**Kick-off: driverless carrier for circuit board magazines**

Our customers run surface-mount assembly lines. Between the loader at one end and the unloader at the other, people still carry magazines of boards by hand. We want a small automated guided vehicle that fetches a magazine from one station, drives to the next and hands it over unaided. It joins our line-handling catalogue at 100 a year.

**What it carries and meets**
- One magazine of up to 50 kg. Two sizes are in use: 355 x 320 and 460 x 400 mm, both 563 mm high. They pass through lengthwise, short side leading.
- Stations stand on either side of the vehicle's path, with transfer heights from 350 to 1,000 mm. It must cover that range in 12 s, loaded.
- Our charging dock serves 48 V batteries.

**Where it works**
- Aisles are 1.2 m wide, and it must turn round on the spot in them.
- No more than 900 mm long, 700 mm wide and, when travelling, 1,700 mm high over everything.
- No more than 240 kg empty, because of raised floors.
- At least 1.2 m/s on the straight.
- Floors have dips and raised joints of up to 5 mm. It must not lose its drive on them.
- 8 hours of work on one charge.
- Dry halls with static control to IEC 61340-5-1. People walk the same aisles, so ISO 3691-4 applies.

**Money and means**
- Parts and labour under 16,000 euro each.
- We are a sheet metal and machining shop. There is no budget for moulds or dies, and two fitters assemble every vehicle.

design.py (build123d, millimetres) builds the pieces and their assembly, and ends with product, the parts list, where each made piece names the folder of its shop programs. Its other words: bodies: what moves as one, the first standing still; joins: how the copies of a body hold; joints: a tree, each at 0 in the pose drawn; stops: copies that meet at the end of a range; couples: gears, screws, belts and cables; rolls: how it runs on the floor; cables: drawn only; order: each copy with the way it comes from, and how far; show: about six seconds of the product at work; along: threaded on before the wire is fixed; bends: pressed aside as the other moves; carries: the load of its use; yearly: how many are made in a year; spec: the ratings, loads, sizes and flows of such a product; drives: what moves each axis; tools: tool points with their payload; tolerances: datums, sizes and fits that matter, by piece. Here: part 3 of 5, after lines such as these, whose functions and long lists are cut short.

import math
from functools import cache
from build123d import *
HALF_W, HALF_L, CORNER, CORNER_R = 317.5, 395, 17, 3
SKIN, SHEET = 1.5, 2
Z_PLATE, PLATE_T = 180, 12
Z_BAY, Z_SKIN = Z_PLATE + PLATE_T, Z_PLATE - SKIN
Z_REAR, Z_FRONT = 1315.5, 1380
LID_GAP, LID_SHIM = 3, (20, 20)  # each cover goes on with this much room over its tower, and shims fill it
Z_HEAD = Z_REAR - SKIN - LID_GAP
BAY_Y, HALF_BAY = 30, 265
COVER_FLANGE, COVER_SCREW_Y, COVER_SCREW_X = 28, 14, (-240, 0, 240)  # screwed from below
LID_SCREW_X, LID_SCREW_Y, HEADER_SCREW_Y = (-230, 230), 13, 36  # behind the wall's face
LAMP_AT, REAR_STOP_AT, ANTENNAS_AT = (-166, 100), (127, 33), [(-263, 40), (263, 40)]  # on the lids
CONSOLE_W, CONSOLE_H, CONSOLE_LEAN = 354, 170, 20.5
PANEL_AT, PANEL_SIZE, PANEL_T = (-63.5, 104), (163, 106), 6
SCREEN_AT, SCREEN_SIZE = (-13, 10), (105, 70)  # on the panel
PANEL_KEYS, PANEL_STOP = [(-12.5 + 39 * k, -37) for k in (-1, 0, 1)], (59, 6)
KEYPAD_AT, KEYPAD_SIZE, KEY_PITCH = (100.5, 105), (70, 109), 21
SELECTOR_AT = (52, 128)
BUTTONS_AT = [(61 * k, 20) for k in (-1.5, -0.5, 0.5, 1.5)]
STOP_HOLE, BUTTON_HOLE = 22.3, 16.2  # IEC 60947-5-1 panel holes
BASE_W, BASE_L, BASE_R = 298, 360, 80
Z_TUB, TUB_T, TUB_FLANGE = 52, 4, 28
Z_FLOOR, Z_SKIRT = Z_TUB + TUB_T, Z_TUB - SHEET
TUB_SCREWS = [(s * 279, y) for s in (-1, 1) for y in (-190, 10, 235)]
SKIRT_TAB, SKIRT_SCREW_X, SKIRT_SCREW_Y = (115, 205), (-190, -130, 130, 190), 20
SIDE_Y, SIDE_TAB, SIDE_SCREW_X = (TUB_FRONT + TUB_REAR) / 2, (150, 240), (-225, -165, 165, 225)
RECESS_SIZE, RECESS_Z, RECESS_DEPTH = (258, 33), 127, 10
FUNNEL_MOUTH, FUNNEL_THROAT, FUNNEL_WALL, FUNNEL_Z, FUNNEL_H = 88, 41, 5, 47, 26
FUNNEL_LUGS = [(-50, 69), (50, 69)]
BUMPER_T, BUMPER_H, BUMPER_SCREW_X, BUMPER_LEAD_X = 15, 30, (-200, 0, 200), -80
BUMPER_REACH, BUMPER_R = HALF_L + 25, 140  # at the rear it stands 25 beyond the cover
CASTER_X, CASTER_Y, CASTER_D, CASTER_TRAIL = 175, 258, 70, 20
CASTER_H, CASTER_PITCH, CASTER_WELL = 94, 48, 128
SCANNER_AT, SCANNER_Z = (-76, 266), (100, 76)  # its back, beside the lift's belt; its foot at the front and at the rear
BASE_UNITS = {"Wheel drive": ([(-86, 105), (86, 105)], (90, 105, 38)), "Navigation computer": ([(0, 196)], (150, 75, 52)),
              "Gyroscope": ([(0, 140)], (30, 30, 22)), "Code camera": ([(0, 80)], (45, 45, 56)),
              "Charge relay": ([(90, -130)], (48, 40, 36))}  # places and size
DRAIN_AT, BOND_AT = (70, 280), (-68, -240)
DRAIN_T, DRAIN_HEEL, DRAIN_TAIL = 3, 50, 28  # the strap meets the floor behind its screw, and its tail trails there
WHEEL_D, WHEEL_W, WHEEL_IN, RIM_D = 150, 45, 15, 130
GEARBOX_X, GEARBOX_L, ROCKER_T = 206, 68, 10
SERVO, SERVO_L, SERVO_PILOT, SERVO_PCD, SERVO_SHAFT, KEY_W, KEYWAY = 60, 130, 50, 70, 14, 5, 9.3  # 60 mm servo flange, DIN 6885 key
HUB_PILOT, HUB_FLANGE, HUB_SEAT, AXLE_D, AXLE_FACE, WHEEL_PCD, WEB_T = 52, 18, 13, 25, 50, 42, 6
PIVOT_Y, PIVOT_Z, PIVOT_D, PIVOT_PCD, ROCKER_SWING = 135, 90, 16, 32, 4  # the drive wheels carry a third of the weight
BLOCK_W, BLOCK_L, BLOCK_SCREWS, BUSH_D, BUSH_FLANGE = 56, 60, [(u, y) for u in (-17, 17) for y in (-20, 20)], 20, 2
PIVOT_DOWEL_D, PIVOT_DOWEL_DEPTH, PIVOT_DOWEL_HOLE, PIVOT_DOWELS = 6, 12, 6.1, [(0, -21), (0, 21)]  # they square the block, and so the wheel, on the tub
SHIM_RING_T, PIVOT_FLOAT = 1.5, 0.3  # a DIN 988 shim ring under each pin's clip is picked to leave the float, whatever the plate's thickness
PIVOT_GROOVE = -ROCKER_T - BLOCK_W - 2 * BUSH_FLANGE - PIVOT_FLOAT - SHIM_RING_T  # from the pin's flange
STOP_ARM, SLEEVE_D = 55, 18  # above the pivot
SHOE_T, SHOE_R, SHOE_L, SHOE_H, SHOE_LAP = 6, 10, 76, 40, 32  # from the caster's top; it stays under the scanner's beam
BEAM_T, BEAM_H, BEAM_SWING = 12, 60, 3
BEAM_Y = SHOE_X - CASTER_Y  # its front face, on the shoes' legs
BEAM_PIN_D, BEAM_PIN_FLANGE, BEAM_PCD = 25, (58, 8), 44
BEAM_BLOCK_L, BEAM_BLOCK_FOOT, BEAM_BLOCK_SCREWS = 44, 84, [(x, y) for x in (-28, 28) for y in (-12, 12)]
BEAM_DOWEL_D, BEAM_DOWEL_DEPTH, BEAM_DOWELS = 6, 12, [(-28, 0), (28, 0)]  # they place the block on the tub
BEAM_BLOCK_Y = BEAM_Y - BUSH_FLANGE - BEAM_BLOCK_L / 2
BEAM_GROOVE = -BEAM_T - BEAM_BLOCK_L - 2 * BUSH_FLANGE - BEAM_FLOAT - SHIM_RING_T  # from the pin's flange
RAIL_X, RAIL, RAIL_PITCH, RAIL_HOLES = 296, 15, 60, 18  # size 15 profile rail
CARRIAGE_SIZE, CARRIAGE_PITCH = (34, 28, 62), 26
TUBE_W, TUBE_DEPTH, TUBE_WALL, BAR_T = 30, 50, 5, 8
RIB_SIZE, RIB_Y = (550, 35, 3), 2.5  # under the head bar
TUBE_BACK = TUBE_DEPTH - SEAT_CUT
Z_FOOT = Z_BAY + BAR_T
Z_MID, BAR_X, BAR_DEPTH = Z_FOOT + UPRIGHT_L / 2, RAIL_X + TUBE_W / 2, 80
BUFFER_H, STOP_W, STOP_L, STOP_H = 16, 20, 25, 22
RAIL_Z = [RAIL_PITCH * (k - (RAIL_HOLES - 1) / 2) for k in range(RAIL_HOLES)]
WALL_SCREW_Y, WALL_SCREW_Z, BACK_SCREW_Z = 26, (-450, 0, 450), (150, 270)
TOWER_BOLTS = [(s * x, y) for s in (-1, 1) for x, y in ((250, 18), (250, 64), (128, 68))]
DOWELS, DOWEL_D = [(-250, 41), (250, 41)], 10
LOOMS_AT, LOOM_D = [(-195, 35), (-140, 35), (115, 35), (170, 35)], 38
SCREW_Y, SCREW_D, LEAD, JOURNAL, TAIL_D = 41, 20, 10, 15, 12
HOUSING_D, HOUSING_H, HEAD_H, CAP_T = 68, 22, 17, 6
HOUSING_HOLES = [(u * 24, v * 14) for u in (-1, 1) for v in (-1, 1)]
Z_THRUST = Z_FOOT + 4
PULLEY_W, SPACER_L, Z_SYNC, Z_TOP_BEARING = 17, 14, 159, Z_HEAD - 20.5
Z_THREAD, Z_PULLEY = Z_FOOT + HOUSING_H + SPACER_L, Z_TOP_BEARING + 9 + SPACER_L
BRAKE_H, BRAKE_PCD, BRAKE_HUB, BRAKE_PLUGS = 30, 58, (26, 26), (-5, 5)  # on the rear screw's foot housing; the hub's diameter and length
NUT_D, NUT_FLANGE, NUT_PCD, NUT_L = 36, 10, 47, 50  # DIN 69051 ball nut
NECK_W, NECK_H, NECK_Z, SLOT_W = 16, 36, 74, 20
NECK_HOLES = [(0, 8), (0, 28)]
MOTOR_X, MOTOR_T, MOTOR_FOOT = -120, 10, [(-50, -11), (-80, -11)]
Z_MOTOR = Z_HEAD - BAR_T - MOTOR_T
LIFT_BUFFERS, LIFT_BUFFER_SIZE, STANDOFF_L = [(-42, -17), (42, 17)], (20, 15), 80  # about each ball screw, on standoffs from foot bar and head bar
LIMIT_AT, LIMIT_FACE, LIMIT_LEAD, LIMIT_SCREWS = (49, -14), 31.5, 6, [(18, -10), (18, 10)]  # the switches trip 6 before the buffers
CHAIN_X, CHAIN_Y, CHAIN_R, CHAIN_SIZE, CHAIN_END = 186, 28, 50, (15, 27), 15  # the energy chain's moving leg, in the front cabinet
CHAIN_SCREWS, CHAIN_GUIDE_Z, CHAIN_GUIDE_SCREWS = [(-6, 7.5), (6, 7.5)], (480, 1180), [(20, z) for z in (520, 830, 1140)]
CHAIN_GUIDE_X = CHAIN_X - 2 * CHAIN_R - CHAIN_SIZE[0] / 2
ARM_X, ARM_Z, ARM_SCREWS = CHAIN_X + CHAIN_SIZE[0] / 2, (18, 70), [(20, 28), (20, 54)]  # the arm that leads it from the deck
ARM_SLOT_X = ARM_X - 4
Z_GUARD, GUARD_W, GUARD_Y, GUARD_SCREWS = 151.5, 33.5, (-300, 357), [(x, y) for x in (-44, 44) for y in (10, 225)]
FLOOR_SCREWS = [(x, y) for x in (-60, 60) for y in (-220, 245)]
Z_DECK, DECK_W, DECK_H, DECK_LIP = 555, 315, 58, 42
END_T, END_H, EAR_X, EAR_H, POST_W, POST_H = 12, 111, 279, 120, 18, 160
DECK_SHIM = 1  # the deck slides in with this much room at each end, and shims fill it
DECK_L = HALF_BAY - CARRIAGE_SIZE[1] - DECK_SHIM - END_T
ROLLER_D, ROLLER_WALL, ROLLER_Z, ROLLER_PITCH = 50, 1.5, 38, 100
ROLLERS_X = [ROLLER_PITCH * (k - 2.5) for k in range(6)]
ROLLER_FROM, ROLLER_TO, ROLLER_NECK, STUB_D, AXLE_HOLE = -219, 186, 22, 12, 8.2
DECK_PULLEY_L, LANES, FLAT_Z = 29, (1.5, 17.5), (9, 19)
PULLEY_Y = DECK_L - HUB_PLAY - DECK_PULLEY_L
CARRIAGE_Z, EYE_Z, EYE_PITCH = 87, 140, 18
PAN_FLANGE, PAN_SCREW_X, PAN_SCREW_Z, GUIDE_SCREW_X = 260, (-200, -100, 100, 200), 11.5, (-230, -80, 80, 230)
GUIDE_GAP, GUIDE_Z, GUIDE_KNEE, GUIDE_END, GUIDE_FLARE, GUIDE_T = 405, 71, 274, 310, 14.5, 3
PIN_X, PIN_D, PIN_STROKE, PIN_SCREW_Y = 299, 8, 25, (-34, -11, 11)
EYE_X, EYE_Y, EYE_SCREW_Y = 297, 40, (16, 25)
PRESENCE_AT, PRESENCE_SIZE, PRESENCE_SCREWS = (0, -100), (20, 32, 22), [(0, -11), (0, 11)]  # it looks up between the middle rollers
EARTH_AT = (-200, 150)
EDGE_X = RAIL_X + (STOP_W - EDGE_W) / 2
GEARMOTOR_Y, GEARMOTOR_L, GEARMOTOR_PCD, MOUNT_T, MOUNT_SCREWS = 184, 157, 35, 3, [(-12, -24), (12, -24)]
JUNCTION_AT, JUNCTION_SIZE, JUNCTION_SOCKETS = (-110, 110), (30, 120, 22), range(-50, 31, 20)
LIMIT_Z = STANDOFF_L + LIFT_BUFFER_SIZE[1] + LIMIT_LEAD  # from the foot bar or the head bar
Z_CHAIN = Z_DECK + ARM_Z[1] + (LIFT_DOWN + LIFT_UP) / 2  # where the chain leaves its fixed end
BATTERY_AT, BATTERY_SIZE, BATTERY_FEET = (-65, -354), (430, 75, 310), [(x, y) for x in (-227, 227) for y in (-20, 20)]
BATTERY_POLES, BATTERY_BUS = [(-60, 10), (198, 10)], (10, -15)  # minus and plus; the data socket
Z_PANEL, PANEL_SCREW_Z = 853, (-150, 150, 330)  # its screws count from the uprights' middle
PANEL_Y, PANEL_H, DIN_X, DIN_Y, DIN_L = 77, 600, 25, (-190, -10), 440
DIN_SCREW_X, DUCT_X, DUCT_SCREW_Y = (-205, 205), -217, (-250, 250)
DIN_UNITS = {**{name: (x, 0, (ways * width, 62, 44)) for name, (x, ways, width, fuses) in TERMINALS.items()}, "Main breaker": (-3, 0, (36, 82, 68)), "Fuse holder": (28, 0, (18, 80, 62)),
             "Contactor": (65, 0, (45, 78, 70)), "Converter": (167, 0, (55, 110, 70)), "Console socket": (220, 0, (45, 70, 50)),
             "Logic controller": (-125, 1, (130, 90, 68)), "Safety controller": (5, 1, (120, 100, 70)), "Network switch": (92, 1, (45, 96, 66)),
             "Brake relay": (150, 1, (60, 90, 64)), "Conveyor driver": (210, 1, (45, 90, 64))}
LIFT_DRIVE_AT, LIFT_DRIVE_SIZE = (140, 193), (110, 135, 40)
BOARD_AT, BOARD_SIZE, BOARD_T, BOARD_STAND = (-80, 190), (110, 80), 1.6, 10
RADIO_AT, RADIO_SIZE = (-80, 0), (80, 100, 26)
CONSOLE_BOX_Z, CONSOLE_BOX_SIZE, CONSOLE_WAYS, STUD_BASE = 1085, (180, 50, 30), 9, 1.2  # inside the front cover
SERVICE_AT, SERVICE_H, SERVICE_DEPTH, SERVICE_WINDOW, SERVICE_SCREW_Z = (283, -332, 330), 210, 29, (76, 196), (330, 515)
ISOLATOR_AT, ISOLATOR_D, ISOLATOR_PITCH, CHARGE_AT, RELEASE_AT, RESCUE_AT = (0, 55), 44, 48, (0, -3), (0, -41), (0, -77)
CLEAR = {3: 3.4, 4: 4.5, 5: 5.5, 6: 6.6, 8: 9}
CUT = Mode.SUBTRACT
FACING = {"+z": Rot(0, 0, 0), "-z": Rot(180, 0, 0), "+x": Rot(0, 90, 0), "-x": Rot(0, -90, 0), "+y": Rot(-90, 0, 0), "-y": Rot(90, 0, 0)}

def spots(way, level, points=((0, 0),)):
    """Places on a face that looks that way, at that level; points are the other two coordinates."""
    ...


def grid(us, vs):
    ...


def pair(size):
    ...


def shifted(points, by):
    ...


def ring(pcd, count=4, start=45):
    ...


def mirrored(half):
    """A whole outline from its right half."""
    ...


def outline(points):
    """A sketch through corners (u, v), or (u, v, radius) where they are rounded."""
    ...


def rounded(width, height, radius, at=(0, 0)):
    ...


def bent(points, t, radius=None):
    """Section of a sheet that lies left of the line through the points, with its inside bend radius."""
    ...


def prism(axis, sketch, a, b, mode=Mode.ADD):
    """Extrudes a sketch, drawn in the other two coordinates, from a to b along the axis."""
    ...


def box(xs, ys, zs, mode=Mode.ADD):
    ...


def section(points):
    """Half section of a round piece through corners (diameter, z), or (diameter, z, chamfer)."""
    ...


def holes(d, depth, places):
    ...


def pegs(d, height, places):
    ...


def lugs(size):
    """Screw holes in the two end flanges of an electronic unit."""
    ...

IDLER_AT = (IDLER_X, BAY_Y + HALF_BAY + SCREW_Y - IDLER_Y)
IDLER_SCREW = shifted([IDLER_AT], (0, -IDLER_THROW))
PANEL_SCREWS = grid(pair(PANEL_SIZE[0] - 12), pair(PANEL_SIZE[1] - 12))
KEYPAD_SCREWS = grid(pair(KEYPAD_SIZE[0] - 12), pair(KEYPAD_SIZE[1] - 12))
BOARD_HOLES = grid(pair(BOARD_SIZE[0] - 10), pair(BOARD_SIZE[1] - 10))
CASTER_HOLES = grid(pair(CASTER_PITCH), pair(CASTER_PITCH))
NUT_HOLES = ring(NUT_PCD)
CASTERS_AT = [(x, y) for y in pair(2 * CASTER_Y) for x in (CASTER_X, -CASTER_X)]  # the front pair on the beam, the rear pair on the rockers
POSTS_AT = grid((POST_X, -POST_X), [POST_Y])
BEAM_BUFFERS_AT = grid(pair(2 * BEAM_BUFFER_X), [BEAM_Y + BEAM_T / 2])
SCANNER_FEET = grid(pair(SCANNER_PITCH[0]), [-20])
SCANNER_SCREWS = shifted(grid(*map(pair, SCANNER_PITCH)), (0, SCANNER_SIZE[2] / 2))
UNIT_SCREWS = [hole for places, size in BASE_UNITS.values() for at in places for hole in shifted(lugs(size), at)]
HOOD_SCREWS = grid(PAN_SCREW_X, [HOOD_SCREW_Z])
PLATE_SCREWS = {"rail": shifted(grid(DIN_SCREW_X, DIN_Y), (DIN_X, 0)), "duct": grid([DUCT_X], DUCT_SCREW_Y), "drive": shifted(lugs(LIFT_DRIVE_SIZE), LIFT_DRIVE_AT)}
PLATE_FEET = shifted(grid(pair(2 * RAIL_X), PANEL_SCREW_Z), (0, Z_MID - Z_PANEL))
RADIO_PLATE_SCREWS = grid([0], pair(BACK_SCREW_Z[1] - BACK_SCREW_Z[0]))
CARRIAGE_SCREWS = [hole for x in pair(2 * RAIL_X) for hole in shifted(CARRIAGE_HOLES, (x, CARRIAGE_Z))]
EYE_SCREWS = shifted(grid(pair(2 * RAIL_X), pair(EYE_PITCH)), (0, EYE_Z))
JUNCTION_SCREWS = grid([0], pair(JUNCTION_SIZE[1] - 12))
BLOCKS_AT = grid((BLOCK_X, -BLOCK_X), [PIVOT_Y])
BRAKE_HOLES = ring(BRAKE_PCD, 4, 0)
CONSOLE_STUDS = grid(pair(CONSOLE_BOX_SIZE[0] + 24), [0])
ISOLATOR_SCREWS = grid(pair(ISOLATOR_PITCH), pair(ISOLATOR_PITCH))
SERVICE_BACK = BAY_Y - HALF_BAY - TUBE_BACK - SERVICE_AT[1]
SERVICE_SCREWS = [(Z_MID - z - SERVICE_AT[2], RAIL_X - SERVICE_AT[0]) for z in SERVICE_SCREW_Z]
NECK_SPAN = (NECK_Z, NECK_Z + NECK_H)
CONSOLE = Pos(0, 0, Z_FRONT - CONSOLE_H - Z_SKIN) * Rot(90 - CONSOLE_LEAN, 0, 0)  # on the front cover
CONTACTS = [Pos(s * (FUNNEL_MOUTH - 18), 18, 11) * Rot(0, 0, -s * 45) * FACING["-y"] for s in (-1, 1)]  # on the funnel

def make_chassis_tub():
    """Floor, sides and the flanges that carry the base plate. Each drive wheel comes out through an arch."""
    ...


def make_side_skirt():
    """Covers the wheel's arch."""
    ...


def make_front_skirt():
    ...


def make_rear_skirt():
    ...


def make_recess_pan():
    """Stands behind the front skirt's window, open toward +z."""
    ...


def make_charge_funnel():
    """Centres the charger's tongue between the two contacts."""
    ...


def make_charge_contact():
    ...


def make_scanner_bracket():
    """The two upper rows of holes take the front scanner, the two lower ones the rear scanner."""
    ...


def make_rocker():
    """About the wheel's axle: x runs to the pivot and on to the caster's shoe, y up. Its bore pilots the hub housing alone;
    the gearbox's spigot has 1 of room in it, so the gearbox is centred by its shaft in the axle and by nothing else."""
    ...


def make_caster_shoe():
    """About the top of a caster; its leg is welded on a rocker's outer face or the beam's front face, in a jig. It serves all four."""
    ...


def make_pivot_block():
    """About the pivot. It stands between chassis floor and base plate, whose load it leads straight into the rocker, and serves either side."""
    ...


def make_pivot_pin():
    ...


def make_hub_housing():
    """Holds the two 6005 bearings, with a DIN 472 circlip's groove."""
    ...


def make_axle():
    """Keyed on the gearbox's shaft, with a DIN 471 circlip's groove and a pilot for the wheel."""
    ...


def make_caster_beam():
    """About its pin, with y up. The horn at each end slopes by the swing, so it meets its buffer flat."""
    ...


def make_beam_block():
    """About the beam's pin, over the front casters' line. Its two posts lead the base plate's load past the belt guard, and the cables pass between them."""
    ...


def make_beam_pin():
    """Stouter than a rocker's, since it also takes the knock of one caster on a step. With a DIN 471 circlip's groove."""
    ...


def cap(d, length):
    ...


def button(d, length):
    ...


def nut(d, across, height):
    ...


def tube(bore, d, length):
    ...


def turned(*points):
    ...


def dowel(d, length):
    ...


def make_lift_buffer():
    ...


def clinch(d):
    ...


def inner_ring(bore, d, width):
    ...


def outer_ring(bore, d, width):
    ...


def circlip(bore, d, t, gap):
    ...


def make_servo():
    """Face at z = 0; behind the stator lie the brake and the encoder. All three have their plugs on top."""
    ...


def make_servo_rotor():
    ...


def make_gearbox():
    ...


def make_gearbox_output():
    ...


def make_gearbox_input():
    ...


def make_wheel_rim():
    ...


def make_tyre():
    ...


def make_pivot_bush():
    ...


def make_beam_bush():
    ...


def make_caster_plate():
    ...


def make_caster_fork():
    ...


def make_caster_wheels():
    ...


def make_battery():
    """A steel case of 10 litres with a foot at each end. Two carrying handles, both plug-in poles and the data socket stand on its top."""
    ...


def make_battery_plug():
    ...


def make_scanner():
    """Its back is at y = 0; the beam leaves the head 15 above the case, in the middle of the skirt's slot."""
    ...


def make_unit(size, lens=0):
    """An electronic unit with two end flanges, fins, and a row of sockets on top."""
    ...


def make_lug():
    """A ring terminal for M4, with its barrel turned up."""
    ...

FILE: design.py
@cache
def make_bumper():
    x, y = BASE_W + BUMPER_T, BASE_L - BUMPER_REACH
    with BuildPart() as p:
        prism("z", outline(mirrored([(x, y, BUMPER_R), (x, BASE_R + 2), (BASE_W, BASE_R + 2), (BASE_W, 0, BASE_R)])), 0, BUMPER_H)
        rims = p.edges().filter_by(Axis.Z, reverse=True).filter_by(lambda e: all(v.Y < -1 or abs(v.X) > x - 1 for v in e.vertices()))
        fillet(rims, 5)
        holes(4, 9, spots("+y", 0, grid(BUMPER_SCREW_X, [BUMPER_H / 2])))
    return p.part


@cache
def make_drain_strap():
    with BuildPart() as p:
        prism("x", bent([(DRAIN_HEEL + DRAIN_TAIL, DRAIN_T - Z_TUB), (DRAIN_HEEL, DRAIN_T - Z_TUB), (14, 0), (-12, 0)], DRAIN_T, 6), *pair(25))
        holes(CLEAR[4], DRAIN_T, spots("+z", 0))
    return p.part


@cache
def make_mouth_eye():
    with BuildPart() as p:
        prism("z", rounded(11, 26, 2), 0, 7)
        holes(3, 5, spots("-z", 0, grid([0], pair(EYE_PITCH))))
    return p.part


@cache
def make_deck_eye():
    with BuildPart() as p:
        box(pair(20), (-12, 31), (-22, 0))
        pegs(15, SHEET, spots("+z", 0))
        holes(3, 7, spots("+z", 0, grid([0], EYE_SCREW_Y)))
    return p.part


@cache
def make_presence_eye():
    """Sees the magazine's underside wherever it stands between the stop pins."""
    width, length, height = PRESENCE_SIZE
    with BuildPart() as p:
        prism("z", rounded(width, length, 2), 0, height)
        pegs(15, 2, spots("+z", height))
        holes(3, 7, spots("-z", 0, PRESENCE_SCREWS))
    return p.part


# ---------------------------------------------------------------- Bought units: controls, with the panel's face at z = 0
@cache
def make_operator_panel():
    with BuildPart() as p:
        prism("z", rounded(*PANEL_SIZE, 5), 0, PANEL_T)
        chamfer(p.faces().sort_by(Axis.Z)[-1].edges(), 1)
        prism("z", rounded(SCREEN_SIZE[0] - 2, SCREEN_SIZE[1] - 2, 3, SCREEN_AT), -26, 0)
        prism("z", rounded(*SCREEN_SIZE, 1, SCREEN_AT), PANEL_T - 2, PANEL_T, CUT)
        holes(13, 2, spots("+z", PANEL_T, PANEL_KEYS))
        holes(STOP_HOLE, PANEL_T, spots("+z", PANEL_T, [PANEL_STOP]))
        holes(3, 5.2, spots("-z", 0, PANEL_SCREWS))
    return p.part


@cache
def make_screen():
    with BuildPart() as p:
        prism("z", rounded(*SCREEN_SIZE, 1), 0, 1.5)
    return p.part


@cache
def make_keypad():
    with BuildPart() as p:
        prism("z", rounded(*KEYPAD_SIZE, 4), 0, 4.5)
        chamfer(p.faces().sort_by(Axis.Z)[-1].edges(), 1)
        for at in grid([KEY_PITCH * k for k in (-1, 0, 1)], [KEY_PITCH * k for k in (-1.5, -0.5, 0.5, 1.5)]):
            prism("z", rounded(13, 13, 3, at), 4.5, 5.7)
        prism("z", rounded(30, 40, 3), -14, 0)
        holes(3, 4, spots("-z", 0, KEYPAD_SCREWS))
    return p.part


def make_push_button():
    return turned((0, -32), (14, -32), (14, -14), (16, -14), (16, 0), (20, 0), (20, 4, 1), (17, 4), (17, 9, 2), (0, 9))


@cache
def make_selector():
    with BuildPart() as p:
        revolve(section([(0, -32), (14, -32), (14, -14), (16, -14), (16, 0), (19, 0), (19, 5, 1), (0, 5)]))
        prism("z", outline(mirrored([(2.5, -32, 2), (7.5, -12), (7.5, 9, 3)])), 5, 14)
    return p.part


@cache
def make_isolator():
    """Its flange, with the body and two studs behind it."""
    with BuildPart() as p:
        prism("z", rounded(60, 60, 5), 0, 4)
        pegs(ISOLATOR_D, 40, spots("-z", 0))
        pegs(12, 8, spots("-z", -40, grid(pair(24), [0])))
        holes(CLEAR[4], 4, spots("+z", 4, ISOLATOR_SCREWS))
        revolve(section([(0, 4), (8, 4), (8, -6), (12, -6), (12, -8), (0, -8)]), mode=CUT)
    return p.part


@cache
def make_isolator_knob():
    """Its stem is captive in the switch."""
    with BuildPart() as p:
        revolve(section([(0, -12), (12, -12), (12, -10), (8, -10), (8, 0), (44, 0), (42, 6, 1), (0, 6)]))
        prism("z", rounded(10, 40, 4), 6, 20)
    return p.part


def make_panel_socket(d):
    """With its cap on."""
    return turned((0, -30), (d - 2, -30), (d - 2, -14), (d, -14), (d, 0), (d + 6, 0), (d + 6, 3), (d + 3, 3), (d + 3, 14, 1.5), (0, 14))


@cache
def make_key_switch():
    with BuildPart() as p:
        revolve(section([(0, -32), (14, -32), (14, -14), (16, -14), (16, 0), (20, 0), (20, 6, 1), (0, 6)]))
        box(pair(2), pair(8), (1, 6), CUT)
    return p.part


def make_stop_body(d):
    return turned((0, -40), (20, -40), (20, -20), (22, -20), (22, 0), (d, 0), (d, 7, 1), (d - 6, 7), (d - 6, 11), (0, 11))


def make_stack_light_base():
    return turned((8, -12), (12, -12), (12, 0), (15, 0), (15, 25), (36, 25, 1), (46, 52), (47, 70), (8, 70))


def make_stack_light_lens():
    return turned((0, 0), (47, 0), (47, 36), (46, 36.5), (47, 37), (47, 73), (0, 73))


@cache
def make_stack_light_cap():
    with BuildPart() as p:
        pegs(47, 15, spots("+z", 0))
        fillet(p.faces().sort_by(Axis.Z)[-1].edges(), 10)
    return p.part


def make_antenna():
    return turned((0, -12), (8, -12), (8, 0), (11, 0), (11, 26), (9.5, 32), (8, 116, 2), (0, 116))


# ---------------------------------------------------------------- Where each copy stands
def on(frames, places):
    return [frame * place for frame in frames for place in places]


def up(frames, *levels):
    return on(frames, [Pos(0, 0, z) for z in levels])


def axle_frames(x, y, z):
    """Left and right, with z pointing outward and y up."""
    return [Location(Plane((s * x, y, z), (0, s, 0), (s, 0, 0))) for s in (1, -1)]


HALF_TURN = Rot(0, 0, 180)
BOTH_ENDS = [HALF_TURN, Location()]  # front, rear
HUBS, PIVOTS = axle_frames(GEARBOX_X, 0, WHEEL_D / 2), axle_frames(GEARBOX_X + ROCKER_T, PIVOT_Y, PIVOT_Z)
BLOCKS = spots("+z", PIVOT_Z, BLOCKS_AT)
CASTERS = spots("+z", CASTER_H, CASTERS_AT)
SHOES = [CASTERS[2], CASTERS[3] * HALF_TURN, *on(CASTERS[:2], [Rot(0, 0, 90)])]  # on the rockers, on the beam
BEAM, BEAM_BLOCK = spots("+y", BEAM_Y + BEAM_T, [(0, CASTER_H)]), spots("+z", CASTER_H, [(0, BEAM_BLOCK_Y)])
SKIRTS = [turn * Pos(0, -BASE_L, Z_SKIRT) for turn in BOTH_ENDS[::-1]]
SIDE_SKIRTS = [Pos(s * BASE_W, SIDE_Y, Z_SKIRT) * Rot(0, 0, s * 90) for s in (1, -1)]
COVERS = [turn * Pos(0, -HALF_L, Z_SKIN) for turn in BOTH_ENDS[::-1]]

LIDS = [COVERS[0] * Pos(0, 0, Z_FRONT - Z_SKIN), COVERS[1] * Pos(0, 0, Z_REAR - Z_SKIN)]  # their top faces
FUNNEL = [Pos(0, -BASE_L, FUNNEL_Z)]
SCANNERS = on(BOTH_ENDS, [Pos(*SCANNER_AT, 0)])
TOWERS = [Pos(0, BAY_Y) * turn * Pos(0, HALF_BAY) for turn in BOTH_ENDS]
RAILS = on(TOWERS, [Pos(x, 0, 0) for x in pair(2 * RAIL_X)])
SPINDLES = on(TOWERS, [Pos(0, SCREW_Y, 0)])
LIFT_MOTOR = on(SPINDLES[:1], [Pos(MOTOR_X, 0, 0)])
LIMITS = on(SPINDLES[:1], [Pos(*LIMIT_AT, Z_FOOT), Pos(*LIMIT_AT, Z_HEAD - BAR_T) * FACING["-z"]])
LIMIT_AXES = on(LIMITS, spots("+x", 0, [(0, LIMIT_Z)]))
STANDOFFS = on(SPINDLES, spots("+z", Z_FOOT, LIFT_BUFFERS)) + on(SPINDLES, spots("-z", Z_HEAD - BAR_T, LIFT_BUFFERS))
BATTERY = spots("+z", Z_BAY, [BATTERY_AT])
PLATE = [TOWERS[0] * Location(Plane((0, PANEL_Y, Z_PANEL), (-1, 0, 0), (0, 1, 0)))]
RADIO = [TOWERS[1] * Location(Plane((-RAIL_X, TUBE_BACK, Z_MID + sum(BACK_SCREW_Z) / 2), (-1, 0, 0), (0, 1, 0)))]
DESK = [COVERS[0] * CONSOLE]
PANEL, KEYPAD = on(DESK, spots("+z", 0, [PANEL_AT])), on(DESK, spots("+z", 0, [KEYPAD_AT]))
REAR_STOP, LAMP = on(LIDS[1:], spots("+z", 0, [REAR_STOP_AT])), on(LIDS[:1], spots("+z", 0, [LAMP_AT]))
DECK = [Pos(0, BAY_Y, Z_DECK)]
DECK_ENDS = on(DECK, BOTH_ENDS)
END_PLATES = on(DECK_ENDS, spots("-y", DECK_L + END_T))
ROLLERS = on(DECK, spots("+y", 0, grid(ROLLERS_X, [ROLLER_Z])))
GEARMOTOR = on(DECK, spots("+y", 0, [(0, ROLLER_Z)]))
PINS = on(DECK, spots("+z", DECK_H - SHEET, grid(pair(2 * PIN_X), [0])))
EYES = on(DECK, spots("+z", DECK_H - SHEET, grid(pair(2 * EYE_X), [EYE_Y])))
PRESENCE = on(DECK, spots("+z", SHEET, [PRESENCE_AT]))
JUNCTION = on(DECK, spots("+z", SHEET, [JUNCTION_AT]))
GUIDES = on(DECK_ENDS, [Pos(0, GUIDE_GAP / 2, GUIDE_Z)])
EARTHS = on(DECK, spots("+z", SHEET, [EARTH_AT]))
CHAIN_ARM, CHAIN_GUIDE = on(TOWERS[:1], [Pos(ARM_X, 0, Z_DECK)]), on(TOWERS[:1], [Pos(CHAIN_GUIDE_X, 0, 0)])
CHAIN_ENDS = on(TOWERS[:1], [Pos(CHAIN_X - 2 * CHAIN_R, CHAIN_Y, Z_CHAIN - CHAIN_END) * HALF_TURN, Pos(CHAIN_X, CHAIN_Y, Z_DECK + ARM_Z[1] - CHAIN_END)])  # fixed, moving
BRAKE = up(SPINDLES[1:], Z_FOOT + HOUSING_H + CAP_T)
SERVICE = [Location(Plane(SERVICE_AT, (0, 1, 0), (1, 0, 0)))]
ISOLATOR = on(SERVICE, spots("+z", SHEET, [ISOLATOR_AT]))
CONSOLE_BOX = [Location(Plane((0, SKIN + STUD_BASE - HALF_L, CONSOLE_BOX_Z), (-1, 0, 0), (0, 1, 0)))]
SYNC_HUB, MOTOR_HUB = 10, 13

AT = {
    "Chassis tub": [Pos(0, 0, Z_TUB)],
    "Tub nut": spots("-z", Z_PLATE - TUB_T, TUB_SCREWS),
    "Caster beam": on(BEAM, [FACING["-z"]]),
    "Beam block": BEAM_BLOCK,
    "Beam bush": on(BEAM_BLOCK, spots("+y", BEAM_BLOCK_L / 2) + spots("-y", -BEAM_BLOCK_L / 2)),
    "Beam dowel": on(BEAM_BLOCK, spots("-z", Z_FLOOR - CASTER_H + BEAM_DOWEL_DEPTH, BEAM_DOWELS)),
    "Beam pin": BEAM,
    "Beam pin screw": on(BEAM, spots("+z", BEAM_PIN_FLANGE[1], ring(BEAM_PCD))),
    "Beam shim": up(BEAM, BEAM_GROOVE),
    "Beam circlip": up(BEAM, BEAM_GROOVE - 1.25),
    "Beam block screw": on(BEAM_BLOCK, spots("-z", Z_TUB - CASTER_H, BEAM_BLOCK_SCREWS)),
    "Beam buffer": spots("-z", Z_PLATE, BEAM_BUFFERS_AT),
    "Caster plate": CASTERS,
    "Caster fork": CASTERS,
    "Caster wheels": on(CASTERS, spots("+x", 0, [(CASTER_TRAIL, CASTER_D / 2 - CASTER_H)])),
    "Caster screw": on(CASTERS[:2], spots("+z", SHOE_T, CASTER_HOLES)),
    "Rocker": [Location(Plane.YZ.offset(x)) * Pos(0, WHEEL_D / 2) for x in (GEARBOX_X, -GEARBOX_X - ROCKER_T)],
    "Caster shoe": SHOES,
    "Rear caster screw": on(SHOES[:2], spots("+z", SHOE_T, CASTER_HOLES)),
    "Hub housing": HUBS,
    "Hub bearing inner ring": up(HUBS, HUB_SEAT, HUB_SEAT + 12),
    "Hub bearing outer ring": up(HUBS, HUB_SEAT, HUB_SEAT + 12),
    "Housing circlip": up(HUBS, HUB_SEAT + 24.1),
    "Axle": HUBS,
    "Axle circlip": up(HUBS, HUB_SEAT - 1.3),
    "Hub screw": on(HUBS, spots("+z", HUB_FLANGE, ring(SERVO_PCD))),
    "Gearbox": HUBS,
    "Gearbox output": HUBS,
    "Gearbox input": HUBS,
    "Wheel motor": up(HUBS, -GEARBOX_L),
    "Wheel motor rotor": up(HUBS, -GEARBOX_L),
    "Wheel motor screw": on(HUBS, spots("-z", -GEARBOX_L - 8, ring(SERVO_PCD))),
    "Wheel rim": up(HUBS, WHEEL_IN),
    "Tyre": up(HUBS, WHEEL_IN),
    "Wheel screw": on(HUBS, spots("+z", AXLE_FACE + WEB_T, ring(WHEEL_PCD))),
    "Pivot block": BLOCKS,
    "Pivot bush": on(BLOCKS, spots("+x", BLOCK_W / 2) + spots("-x", -BLOCK_W / 2)),
    "Pivot dowel": on(BLOCKS, spots("-z", Z_FLOOR - PIVOT_Z + PIVOT_DOWEL_DEPTH, PIVOT_DOWELS)),
    "Pivot pin": PIVOTS,
    "Pivot pin screw": on(PIVOTS, spots("+z", 6, ring(PIVOT_PCD))),
    "Pivot shim": up(PIVOTS, PIVOT_GROOVE),
    "Pivot clip": on(PIVOTS, [Pos(0, 0, PIVOT_GROOVE - 1.3) * Rot(0, 0, -90)]),
    "Stop dowel": axle_frames(GEARBOX_X + ROCKER_T - 38, PIVOT_Y, PIVOT_Z + STOP_ARM),
    "Stop sleeve": axle_frames(GEARBOX_X - 1, PIVOT_Y, PIVOT_Z + STOP_ARM),
    "Pivot block screw": on(BLOCKS, spots("-z", Z_TUB - PIVOT_Z, BLOCK_SCREWS)),
    "Battery": BATTERY,
    "Battery plug": on(on(BATTERY, spots("+z", BATTERY_SIZE[2], BATTERY_POLES)), [Rot(0, 0, 90)]),
    "Battery screw": on(BATTERY, spots("+z", 3, BATTERY_FEET)),
    "Charge funnel": FUNNEL,
    "Funnel screw": on(FUNNEL, spots("+z", Z_FLOOR + 6 - FUNNEL_Z, FUNNEL_LUGS)),
    "Charge contact": on(FUNNEL, CONTACTS),
    "Contact washer": on(FUNNEL, on(CONTACTS, spots("-z", -FUNNEL_WALL))),
    "Contact nut": on(FUNNEL, on(CONTACTS, spots("-z", -FUNNEL_WALL - 1.6))),
    "Contact lock nut": on(FUNNEL, on(CONTACTS, spots("-z", -FUNNEL_WALL - 6.8))),
    "Scanner bracket": up(SCANNERS, Z_FLOOR),
    "Laser scanner": [frame * Pos(0, 0, z) for frame, z in zip(SCANNERS, SCANNER_Z)],
    "Scanner screw": [frame * place for frame, z in zip(SCANNERS, SCANNER_Z) for place in spots("-y", -TUB_T, shifted(SCANNER_SCREWS, (0, z)))],
    "Scanner bracket screw": on(SCANNERS, spots("+z", Z_FLOOR + TUB_T, SCANNER_FEET)),
    **{name: spots("+z", Z_FLOOR, places) for name, (places, size) in BASE_UNITS.items()},
    "Base unit screw": spots("+z", Z_FLOOR + 2, UNIT_SCREWS),
    "Drain strap": spots("+z", Z_TUB, [DRAIN_AT]),
    "Drain strap screw": spots("-z", Z_TUB - DRAIN_T, [DRAIN_AT]),
    "Bond lug": spots("+z", Z_FLOOR, [BOND_AT]),
    "Bond screw": spots("+z", Z_FLOOR + 0.8, [BOND_AT]),
    "Side skirt": SIDE_SKIRTS,
    "Front skirt": SKIRTS[:1],
    "Rear skirt": SKIRTS[1:],
    "Recess pan": on(SKIRTS[:1], spots("-y", SHEET + RECESS_DEPTH, [(0, RECESS_Z - Z_SKIRT)])),
    "Skirt screw": on(SKIRTS, spots("-z", 0, grid(SKIRT_SCREW_X, [SKIRT_SCREW_Y]))) + on(SIDE_SKIRTS, spots("-z", 0, grid(SIDE_SCREW_X, [SKIRT_SCREW_Y]))),
    "Bumper": up(SKIRTS[1:], SHEET),
    "Bumper screw": on(SKIRTS[1:], spots("+y", SHEET, grid(BUMPER_SCREW_X, [SHEET + BUMPER_H / 2]))),

    "Base plate": [Pos(0, 0, Z_PLATE)],
    "Tub screw": spots("+z", Z_BAY, TUB_SCREWS),
    "Post screw": spots("+z", Z_BAY, POSTS_AT + BLOCKS_AT),
    "Bay floor": [Pos(0, 0, Z_BAY)],
    "Floor screw": spots("+z", Z_BAY + SKIN, FLOOR_SCREWS),
    "Foot bar": up(TOWERS, Z_BAY),
    "Upright": on(TOWERS, [Pos(-RAIL_X, 0, Z_MID) * Rot(0, 180, 0), Pos(RAIL_X, 0, Z_MID)]),
    "Head bar": up(TOWERS, Z_HEAD - BAR_T),
    "Head rib": on(TOWERS, spots("-y", RIB_Y + RIB_SIZE[2], [(0, Z_HEAD - BAR_T)])),
    "Tower screw": on(TOWERS, spots("+z", Z_FOOT, TOWER_BOLTS)),
    "Tower dowel": on(TOWERS, spots("+z", Z_PLATE, DOWELS[:1])),
    "Tower diamond pin": on(TOWERS, spots("+z", Z_PLATE, DOWELS[1:])),
    "Loom bushing": on(TOWERS, spots("+z", Z_FOOT, LOOMS_AT)),
    "Rail": up(RAILS, Z_MID),
    "Rail block": up(RAILS, Z_DECK + CARRIAGE_Z),
    "Rail screw": on(up(RAILS, Z_MID), spots("-y", 5.3 - RAIL, grid([0], RAIL_Z))),
    "Rail stop": up(RAILS, Z_FOOT + BUFFER_H / 2),
    "Rail stop screw": on(up(RAILS, Z_FOOT + BUFFER_H / 2), spots("-y", -20)),
    "Top buffer": up(RAILS, Z_HEAD - BAR_T - BUFFER_H / 2),
    "Top buffer screw": on(up(RAILS, Z_HEAD - BAR_T - BUFFER_H / 2), spots("-y", -15)),
    "Front ball screw": up(SPINDLES[:1], Z_THRUST),
    "Rear ball screw": up(SPINDLES[1:], Z_THRUST),
    "Ball nut": on(SPINDLES, spots("-z", Z_DECK + NECK_SPAN[1])),
    "Nut bracket": up(SPINDLES, Z_DECK + NECK_Z),
    "Ball nut screw": on(SPINDLES, spots("+z", Z_DECK + NECK_SPAN[1] + NUT_FLANGE, NUT_HOLES)),
    "Buffer standoff": STANDOFFS,
    "Lift buffer": up(STANDOFFS, STANDOFF_L),
    "Foot housing": up(SPINDLES, Z_FOOT),
    "Thrust bearing inner ring": up(SPINDLES, Z_THRUST, Z_THRUST + 9),
    "Thrust bearing outer ring": up(SPINDLES, Z_THRUST, Z_THRUST + 9),
    "Bearing cap": up(SPINDLES, Z_FOOT + HOUSING_H),
    "Foot housing screw": on(SPINDLES, spots("-z", Z_BAY, HOUSING_HOLES)),
    "Locknut": up(SPINDLES, Z_THRUST),
    "Head housing": up(SPINDLES, Z_HEAD - BAR_T - HEAD_H),
    "Head bearing inner ring": up(SPINDLES, Z_TOP_BEARING),
    "Head bearing outer ring": up(SPINDLES, Z_TOP_BEARING),
    "Head housing washer": on(SPINDLES, spots("-z", Z_HEAD - BAR_T - HEAD_H, HOUSING_HOLES)),
    "Head housing screw": on(SPINDLES, spots("-z", Z_HEAD - BAR_T - HEAD_H - 1, HOUSING_HOLES)),
    "Screw pulley": up(SPINDLES[:1], Z_PULLEY),
    "Pulley key": on(SPINDLES[:1], [Pos(4.5, 0, Z_PULLEY + 0.5)]),
    "Pulley washer": up(SPINDLES[:1], Z_PULLEY + PULLEY_W),
    "Pulley screw": up(SPINDLES[:1], Z_PULLEY + PULLEY_W + 2),
    "Screw spacer": up(SPINDLES, Z_FOOT + HOUSING_H) + up(SPINDLES[:1], Z_PULLEY - SPACER_L),
    "Screw brake": BRAKE,
    "Brake hub": up(SPINDLES[1:], Z_THREAD),
    "Brake key": on(SPINDLES[1:], [Pos(4.5, 0, Z_THREAD + BRAKE_HUB[1] - 20)]),
    "Brake screw": on(BRAKE, spots("+z", 15, BRAKE_HOLES)),
    "Sync pulley": up(SPINDLES, Z_SYNC),
    "Sync pulley set screw": on(SPINDLES, spots("+y", TAIL_D / 2 + 5, [(0, Z_SYNC + PULLEY_W + SYNC_HUB / 2)])),
    "Sync belt": on(SPINDLES[1:], [Pos(0, 0, Z_SYNC + 1) * Rot(0, 0, -90)]),
    "Idler stud": spots("+z", Z_PLATE, [IDLER_AT]),
    "Idler roller": spots("+z", Z_SYNC + 1, [IDLER_AT]),
    "Idler screw": spots("+z", Z_BAY, IDLER_SCREW),
    "Belt guard": [Pos(0, 0, Z_GUARD)],
    "Guard nut": spots("-z", Z_PLATE - SKIN, GUARD_SCREWS),
    "Guard screw": spots("+z", Z_BAY, GUARD_SCREWS),
    "Motor bracket": up(LIFT_MOTOR, Z_MOTOR),
    "Motor bracket washer": on(LIFT_MOTOR, spots("+z", Z_HEAD, MOTOR_FOOT)),
    "Motor bracket screw": on(LIFT_MOTOR, spots("+z", Z_HEAD + 1.6, MOTOR_FOOT)),
    "Lift motor": up(LIFT_MOTOR, Z_MOTOR),
    "Lift motor rotor": up(LIFT_MOTOR, Z_MOTOR),
    "Lift motor screw": on(LIFT_MOTOR, spots("-z", Z_MOTOR - 8, ring(SERVO_PCD))),
    "Motor pulley": on(LIFT_MOTOR, spots("-z", Z_PULLEY + PULLEY_W)),
    "Motor pulley set screw": on(LIFT_MOTOR, spots("-y", -SERVO_SHAFT / 2 - 6, [(0, Z_PULLEY - MOTOR_HUB / 2)])),
    "Lift belt": on(up(SPINDLES[:1], Z_PULLEY + 1), [HALF_TURN]),
    "Limit bracket": LIMITS,
    "Limit bracket screw": on(LIMITS, spots("+z", SHEET, LIMIT_SCREWS)),
    "Limit switch": up(LIMIT_AXES, LIMIT_FACE - LIMIT_AT[0]),
    "Limit switch nut": up(LIMIT_AXES, -6, SHEET),
    "Front wall": up(TOWERS[:1], Z_MID),
    "Rear wall": up(TOWERS[1:], Z_MID),
    "Wall screw": on(up(TOWERS, Z_MID), [place for way, s in (("+x", -1), ("-x", 1)) for place in spots(way, s * (RAIL_X - TUBE_W / 2 - SKIN), grid([WALL_SCREW_Y], WALL_SCREW_Z))]),
    "Slot brush": up(TOWERS, Z_MID),
    "Arm brush": on(TOWERS[:1], [Pos(ARM_SLOT_X, 0, Z_MID)]),
    "Chain guide": CHAIN_GUIDE,
    "Chain guide nut": on(CHAIN_GUIDE, spots("+y", SKIN + SHEET, CHAIN_GUIDE_SCREWS)),
    "Chain guide screw": on(CHAIN_GUIDE, spots("-y", 0, CHAIN_GUIDE_SCREWS)),
    "Chain arm": CHAIN_ARM,
    "Chain arm screw": on(CHAIN_ARM, spots("-y", -CARRIAGE_SIZE[1] - DECK_SHIM - END_T, ARM_SCREWS)),
    "Energy chain end": CHAIN_ENDS,
    "Chain end screw": on(CHAIN_ENDS, spots("-x", CHAIN_SIZE[0] / 2 - 1.5, CHAIN_SCREWS)),
    "Header": up(TOWERS[:1], Z_HEAD),
    "Header nut": on(TOWERS[:1], spots("-z", Z_FRONT - SKIN - LID_GAP - SHEET, grid(LID_SCREW_X, [LID_SCREW_Y]))),
    "Header screw": on(TOWERS[:1], spots("+z", Z_HEAD + SHEET, grid(LID_SCREW_X, [HEADER_SCREW_Y]))),

    "Deck pan": DECK,
    "Pan nut": on(DECK_ENDS, spots("-y", DECK_L - SHEET, grid(PAN_SCREW_X, [PAN_SCREW_Z]))),
    "End plate": END_PLATES,
    "Pan screw": on(END_PLATES, spots("-z", 0, grid(PAN_SCREW_X, [PAN_SCREW_Z]))),
    "Block screw": on(END_PLATES, spots("+z", END_T, CARRIAGE_SCREWS)),
    "Neck screw": on(END_PLATES, spots("+z", END_T, shifted(NECK_HOLES, (0, NECK_Z)))),
    "Block shim": on(TOWERS, [Pos(s * RAIL_X, -CARRIAGE_SIZE[1], Z_DECK + CARRIAGE_Z) * FACING["-y"] * Rot(0, 0, -90 * s) for s in (-1, 1)]),
    "Neck shim": on(TOWERS, spots("-y", -CARRIAGE_SIZE[1], [(0, Z_DECK + NECK_Z + NECK_H / 2)])),
    "Roller tube": ROLLERS,
    "Roller head": up(ROLLERS, PULLEY_Y),
    "Roller axle": ROLLERS,
    "Roller screw": on(ROLLERS, spots("+z", DECK_L + END_T) + spots("-z", -DECK_L - END_T)),
    "Deck pulley": up(GEARMOTOR, PULLEY_Y),
    "Deck pulley set screw": on(GEARMOTOR, spots("+x", STUB_D / 2 + 9, [(0, PULLEY_Y + 14)])),
    "Roller belt": [ROLLERS[k] * Pos(0, 0, PULLEY_Y + LANES[lane]) for k, lane in ((0, 1), (1, 0), (3, 1), (4, 0))],
    "Gearmotor belt": [frame * Pos(0, 0, PULLEY_Y + LANES[lane]) for frame, lane in ((ROLLERS[2], 1), (GEARMOTOR[0], 0))],
    "Gearmotor mount": on(DECK, [Pos(0, GEARMOTOR_Y, SHEET)]),
    "Mount nut": on(DECK, spots("+z", SHEET + MOUNT_T, shifted(MOUNT_SCREWS, (0, GEARMOTOR_Y)))),
    "Mount screw": on(DECK, spots("-z", 0, shifted(MOUNT_SCREWS, (0, GEARMOTOR_Y)))),
    "Gearmotor": up(GEARMOTOR, GEARMOTOR_Y),
    "Gearmotor shaft": up(GEARMOTOR, GEARMOTOR_Y),
    "Gearmotor screw": on(GEARMOTOR, spots("+z", GEARMOTOR_Y + MOUNT_T, ring(GEARMOTOR_PCD))),
    "Belt hood": DECK,
    "Hood screw": on(DECK, spots("-y", DECK_L - SKIN, HOOD_SCREWS)),
    "Stopper": PINS,
    "Stop pin": PINS,
    "Stopper screw": on(PINS, spots("+z", SHEET, grid([0], PIN_SCREW_Y))),
    "Deck photocell": EYES,
    "Deck photocell screw": on(EYES, spots("+z", SHEET, grid([0], EYE_SCREW_Y))),
    "Presence photocell": PRESENCE,
    "Presence photocell screw": on(PRESENCE, spots("-z", -SHEET, PRESENCE_SCREWS)),
    "Earth screw": on(DECK, spots("-z", 0, [EARTH_AT])),
    "Earth lug": EARTHS,
    "Earth nut": up(EARTHS, 0.8),
    "Safety edge": on(DECK, spots("+z", 0, grid(pair(2 * EDGE_X), [0]))),
    "Mouth photocell": on(END_PLATES, spots("+z", END_T, grid(pair(2 * RAIL_X), [EYE_Z]))),
    "Mouth photocell screw": on(END_PLATES, spots("-z", 0, EYE_SCREWS)),
    "Junction box": JUNCTION,
    "Junction box nut": on(JUNCTION, spots("-z", -SHEET, JUNCTION_SCREWS)),
    "Junction box screw": on(JUNCTION, spots("+z", 4, JUNCTION_SCREWS)),
    "Guide": GUIDES,
    "Guide screw": on(DECK_ENDS, spots("+z", END_H + GUIDE_T, grid(GUIDE_SCREW_X, [DECK_L + END_T / 2]))),

    "Electrical plate": PLATE,
    "Electrical plate nut": on(PLATE, spots("-z", -SHEET, sum(PLATE_SCREWS.values(), []))),
    "Electrical plate screw": on(PLATE, spots("+z", TUBE_BACK + SHEET - PANEL_Y, PLATE_FEET)),
    "DIN rail": on(PLATE, spots("+z", 0, grid([DIN_X], DIN_Y))),
    "DIN rail screw": on(PLATE, spots("+z", 1, PLATE_SCREWS["rail"])),
    **{name: on(PLATE, spots("+z", 0, [(x + k * (size[0] + 2), DIN_Y[row]) for k in range(1 + (name == "Contactor"))])) for name, (x, row, size) in DIN_UNITS.items()},
    "Cable duct": on(PLATE, [Pos(DUCT_X, 0)]),
    "Duct screw": on(PLATE, spots("+z", 1.5, PLATE_SCREWS["duct"])),
    "Lift drive": on(PLATE, spots("+z", 0, [LIFT_DRIVE_AT])),
    "Lift drive screw": on(PLATE, spots("+z", 2, PLATE_SCREWS["drive"])),
    "Board standoff": on(PLATE, spots("+z", -SHEET, shifted(BOARD_HOLES, BOARD_AT))),
    "IO board": on(PLATE, spots("+z", BOARD_STAND - SHEET, [BOARD_AT])),
    "Board screw": on(PLATE, spots("+z", BOARD_STAND - SHEET + BOARD_T, shifted(BOARD_HOLES, BOARD_AT))),
    "Service panel": SERVICE,
    "Service panel screw": on(SERVICE, spots("-x", SERVICE_BACK - SHEET, SERVICE_SCREWS)),
    "Battery isolator": ISOLATOR,
    "Isolator knob": up(ISOLATOR, 4),
    "Isolator nut": on(ISOLATOR, spots("-z", -SHEET, ISOLATOR_SCREWS)),
    "Isolator screw": on(ISOLATOR, spots("+z", 4, ISOLATOR_SCREWS)),
    "Charge socket": on(SERVICE, spots("+z", SHEET, [CHARGE_AT])),
    "Charge socket nut": on(SERVICE, spots("-z", 0, [CHARGE_AT])),
    "Brake release switch": on(SERVICE, spots("+z", SHEET, [RELEASE_AT])),
    "Rescue socket": on(SERVICE, spots("+z", SHEET, [RESCUE_AT])),
    "Service nut": on(SERVICE, spots("-z", 0, [RELEASE_AT, RESCUE_AT])),
    "Radio plate": RADIO,
    "Radio plate nut": on(RADIO, spots("-z", 0, shifted(lugs(RADIO_SIZE), RADIO_AT))),
    "Radio plate screw": on(RADIO, spots("+z", SHEET, RADIO_PLATE_SCREWS)),
    "Wi-Fi client": on(RADIO, spots("+z", SHEET, [RADIO_AT])),
    "Wi-Fi client screw": on(RADIO, spots("+z", SHEET + 2, shifted(lugs(RADIO_SIZE), RADIO_AT))),

    "Front cover": COVERS[:1],
    "Rear cover": COVERS[1:],
    "Front lid": up(LIDS[:1], -SKIN),
    "Rear lid": up(LIDS[1:], -SKIN),
    "Console cheek": [LIDS[0] * Location(Plane.YZ.offset(x)) * Pos(0, -CONSOLE_H) for x in (-CONSOLE_W / 2 - SKIN, CONSOLE_W / 2)],
    "Console stud": on(CONSOLE_BOX, spots("+z", -STUD_BASE, CONSOLE_STUDS)),
    "Console box": CONSOLE_BOX,
    "Console box washer": on(CONSOLE_BOX, spots("+z", 2, CONSOLE_STUDS)),
    "Console box nut": on(CONSOLE_BOX, spots("+z", 2.8, CONSOLE_STUDS)),
    "Cover screw": on(COVERS, spots("-z", 0, grid(COVER_SCREW_X, [COVER_SCREW_Y]))),
    "Lid shim": [tower * place * HALF_TURN for tower, z in zip(TOWERS, (Z_FRONT, Z_REAR)) for place in spots("+z", z - SKIN - LID_GAP, grid(LID_SCREW_X, [LID_SCREW_Y]))],
    "Lid screw": [tower * place for tower, z in zip(TOWERS, (Z_FRONT, Z_REAR)) for place in spots("+z", z, grid(LID_SCREW_X, [LID_SCREW_Y]))],
    "Operator panel": PANEL,
    "Screen": on(PANEL, spots("+z", PANEL_T - 2, [SCREEN_AT])),
    "Panel key": on(PANEL, spots("+z", PANEL_T - 2, PANEL_KEYS)),
    "Keypad": KEYPAD,
    "Console screw": on(PANEL, spots("-z", -SKIN, PANEL_SCREWS)) + on(KEYPAD, spots("-z", -SKIN, KEYPAD_SCREWS)),
    "Front stop button": on(PANEL, spots("+z", PANEL_T, [PANEL_STOP])),
    "Front stop head": on(PANEL, spots("+z", PANEL_T + 11, [PANEL_STOP])),
    "Stop legend ring": REAR_STOP,
    "Rear stop button": up(REAR_STOP, 1),
    "Rear stop head": up(REAR_STOP, 12),
    "Stop button nut": on(PANEL, spots("-z", -SKIN, [PANEL_STOP])) + on(REAR_STOP, spots("-z", -SKIN)),
    "Halt button": on(DESK, spots("+z", 0, BUTTONS_AT[:1])),
    "Reset button": on(DESK, spots("+z", 0, BUTTONS_AT[1:2])),
    "Start button": on(DESK, spots("+z", 0, BUTTONS_AT[2:])),
    "Mode selector": on(DESK, spots("+z", 0, [SELECTOR_AT])),
    "Button nut": on(DESK, spots("-z", -SKIN, [*BUTTONS_AT, SELECTOR_AT])),
    "Stack light base": LAMP,
    "Stack light lens": up(LAMP, 70),
    "Stack light cap": up(LAMP, 143),
    "Stack light nut": on(LAMP, spots("-z", -SKIN)),
    "Antenna": on(LIDS[1:], spots("+z", 0, ANTENNAS_AT)),
    "Antenna nut": on(LIDS[1:], spots("-z", -SKIN, ANTENNAS_AT)),
}


if __name__ == "__main__":
    assembly = Compound(children=[
        *[place * make_chassis_tub() for place in AT["Chassis tub"]],  # Chassis tub

        *[place * clinch(6) for place in AT["Tub nut"]],  # Tub nut
        *[place * make_caster_beam() for place in AT["Caster beam"]],  # Caster beam
        *[place * make_beam_block() for place in AT["Beam block"]],  # Beam block
        *[place * make_beam_bush() for place in AT["Beam bush"]],  # Beam bush
        *[place * dowel(BEAM_DOWEL_D, BEAM_DOWEL_DEPTH + TUB_T) for place in AT["Beam dowel"]],  # Beam dowel
        *[place * make_beam_pin() for place in AT["Beam pin"]],  # Beam pin
        *[place * cap(6, 20) for place in AT["Beam pin screw"]],  # Beam pin screw, thread lock
        *[place * tube(BEAM_PIN_D, 35, SHIM_RING_T) for place in AT["Beam shim"]],  # Beam shim
        *[place * circlip(23.9, 30, 1.2, 3) for place in AT["Beam circlip"]],  # Beam circlip
        *[place * button(8, 16) for place in AT["Beam block screw"]],  # Beam block screw, thread lock
        *[place * make_lift_buffer() for place in AT["Beam buffer"]],  # Beam buffer
        *[place * make_caster_plate() for place in AT["Caster plate"]],  # Caster plate
        *[place * make_caster_fork() for place in AT["Caster fork"]],  # Caster fork
        *[place * make_caster_wheels() for place in AT["Caster wheels"]],  # Caster wheels
        *[place * cap(6, 12) for place in AT["Caster screw"]],  # Caster screw, thread lock
        *[place * make_rocker() for place in AT["Rocker"]],  # Rocker
        *[place * make_caster_shoe() for place in AT["Caster shoe"]],  # Caster shoe
        *[place * cap(6, 12) for place in AT["Rear caster screw"]],  # Rear caster screw, thread lock
        *[place * make_hub_housing() for place in AT["Hub housing"]],  # Hub housing
        *[place * inner_ring(25, 47, 12) for place in AT["Hub bearing inner ring"]],  # Hub bearing inner ring
        *[place * outer_ring(25, 47, 12) for place in AT["Hub bearing outer ring"]],  # Hub bearing outer ring
        *[place * circlip(43, 49.5, 1.75, 12) for place in AT["Housing circlip"]],  # Housing circlip
        *[place * make_axle() for place in AT["Axle"]],  # Axle
        *[place * circlip(23.9, 30, 1.2, 3) for place in AT["Axle circlip"]],  # Axle circlip
        *[place * cap(5, 25) for place in AT["Hub screw"]],  # Hub screw, thread lock
        *[place * make_gearbox() for place in AT["Gearbox"]],  # Gearbox
        *[place * make_gearbox_output() for place in AT["Gearbox output"]],  # Gearbox output
        *[place * make_gearbox_input() for place in AT["Gearbox input"]],  # Gearbox input
        *[place * make_servo() for place in AT["Wheel motor"]],  # Wheel motor
        *[place * make_servo_rotor() for place in AT["Wheel motor rotor"]],  # Wheel motor rotor
        *[place * cap(5, 16) for place in AT["Wheel motor screw"]],  # Wheel motor screw, thread lock
        *[place * make_wheel_rim() for place in AT["Wheel rim"]],  # Wheel rim
        *[place * make_tyre() for place in AT["Tyre"]],  # Tyre
        *[place * button(6, 12) for place in AT["Wheel screw"]],  # Wheel screw, thread lock
        *[place * make_pivot_block() for place in AT["Pivot block"]],  # Pivot block
        *[place * make_pivot_bush() for place in AT["Pivot bush"]],  # Pivot bush
        *[place * dowel(PIVOT_DOWEL_D, PIVOT_DOWEL_DEPTH + TUB_T) for place in AT["Pivot dowel"]],  # Pivot dowel
        *[place * make_pivot_pin() for place in AT["Pivot pin"]],  # Pivot pin
        *[place * cap(5, 16) for place in AT["Pivot pin screw"]],  # Pivot pin screw, thread lock
        *[place * tube(PIVOT_D, 22, SHIM_RING_T) for place in AT["Pivot shim"]],  # Pivot shim
        *[place * circlip(12, 23, 1.3, 10) for place in AT["Pivot clip"]],  # Pivot clip
        *[place * dowel(10, 40) for place in AT["Stop dowel"]],  # Stop dowel
        *[place * tube(DOWEL_D - 0.3, SLEEVE_D, 12) for place in AT["Stop sleeve"]],  # Stop sleeve
        *[place * button(8, 16) for place in AT["Pivot block screw"]],  # Pivot block screw, thread lock
        *[place * make_battery() for place in AT["Battery"]],  # Battery
        *[place * make_battery_plug() for place in AT["Battery plug"]],  # Battery plug
        *[place * cap(6, 12) for place in AT["Battery screw"]],  # Battery screw, thread lock
        *[place * make_charge_funnel() for place in AT["Charge funnel"]],  # Charge funnel
        *[place * button(4, 10) for place in AT["Funnel screw"]],  # Funnel screw, thread lock
        *[place * make_charge_contact() for place in AT["Charge contact"]],  # Charge contact
        *[place * tube(6.4, 18, 1.6) for place in AT["Contact washer"]],  # Contact washer
        *[place * nut(6, 10, 5.2) for place in AT["Contact nut"]],  # Contact nut
        *[place * nut(6, 10, 3) for place in AT["Contact lock nut"]],  # Contact lock nut
        *[place * make_scanner_bracket() for place in AT["Scanner bracket"]],  # Scanner bracket
        *[place * make_scanner() for place in AT["Laser scanner"]],  # Laser scanner
        *[place * cap(4, 12) for place in AT["Scanner screw"]],  # Scanner screw, thread lock
        *[place * button(4, 8) for place in AT["Scanner bracket screw"]],  # Scanner bracket screw, thread lock
        *[place * make_unit(BASE_UNITS["Wheel drive"][1]) for place in AT["Wheel drive"]],  # Wheel drive
        *[place * make_unit(BASE_UNITS["Navigation computer"][1]) for place in AT["Navigation computer"]],  # Navigation computer
        *[place * make_unit(BASE_UNITS["Gyroscope"][1]) for place in AT["Gyroscope"]],  # Gyroscope
        *[place * make_unit(BASE_UNITS["Code camera"][1], 32) for place in AT["Code camera"]],  # Code camera
        *[place * make_unit(BASE_UNITS["Charge relay"][1]) for place in AT["Charge relay"]],  # Charge relay
        *[place * button(4, 6) for place in AT["Base unit screw"]],  # Base unit screw, thread lock
        *[place * make_drain_strap() for place in AT["Drain strap"]],  # Drain strap
        *[place * button(4, 8) for place in AT["Drain strap screw"]],  # Drain strap screw, thread lock
        *[place * make_lug() for place in AT["Bond lug"]],  # Bond lug
        *[place * button(4, 6) for place in AT["Bond screw"]],  # Bond screw
        *[place * make_side_skirt() for place in AT["Side skirt"]],  # Side skirt
        *[place * make_front_skirt() for place in AT["Front skirt"]],  # Front skirt
        *[place * make_rear_skirt() for place in AT["Rear skirt"]],  # Rear skirt
        *[place * make_recess_pan() for place in AT["Recess pan"]],  # Recess pan
        *[place * button(4, 8) for place in AT["Skirt screw"]],  # Skirt screw, thread lock
        *[place * make_bumper() for place in AT["Bumper"]],  # Bumper
        *[place * button(4, 8) for place in AT["Bumper screw"]],  # Bumper screw, thread lock
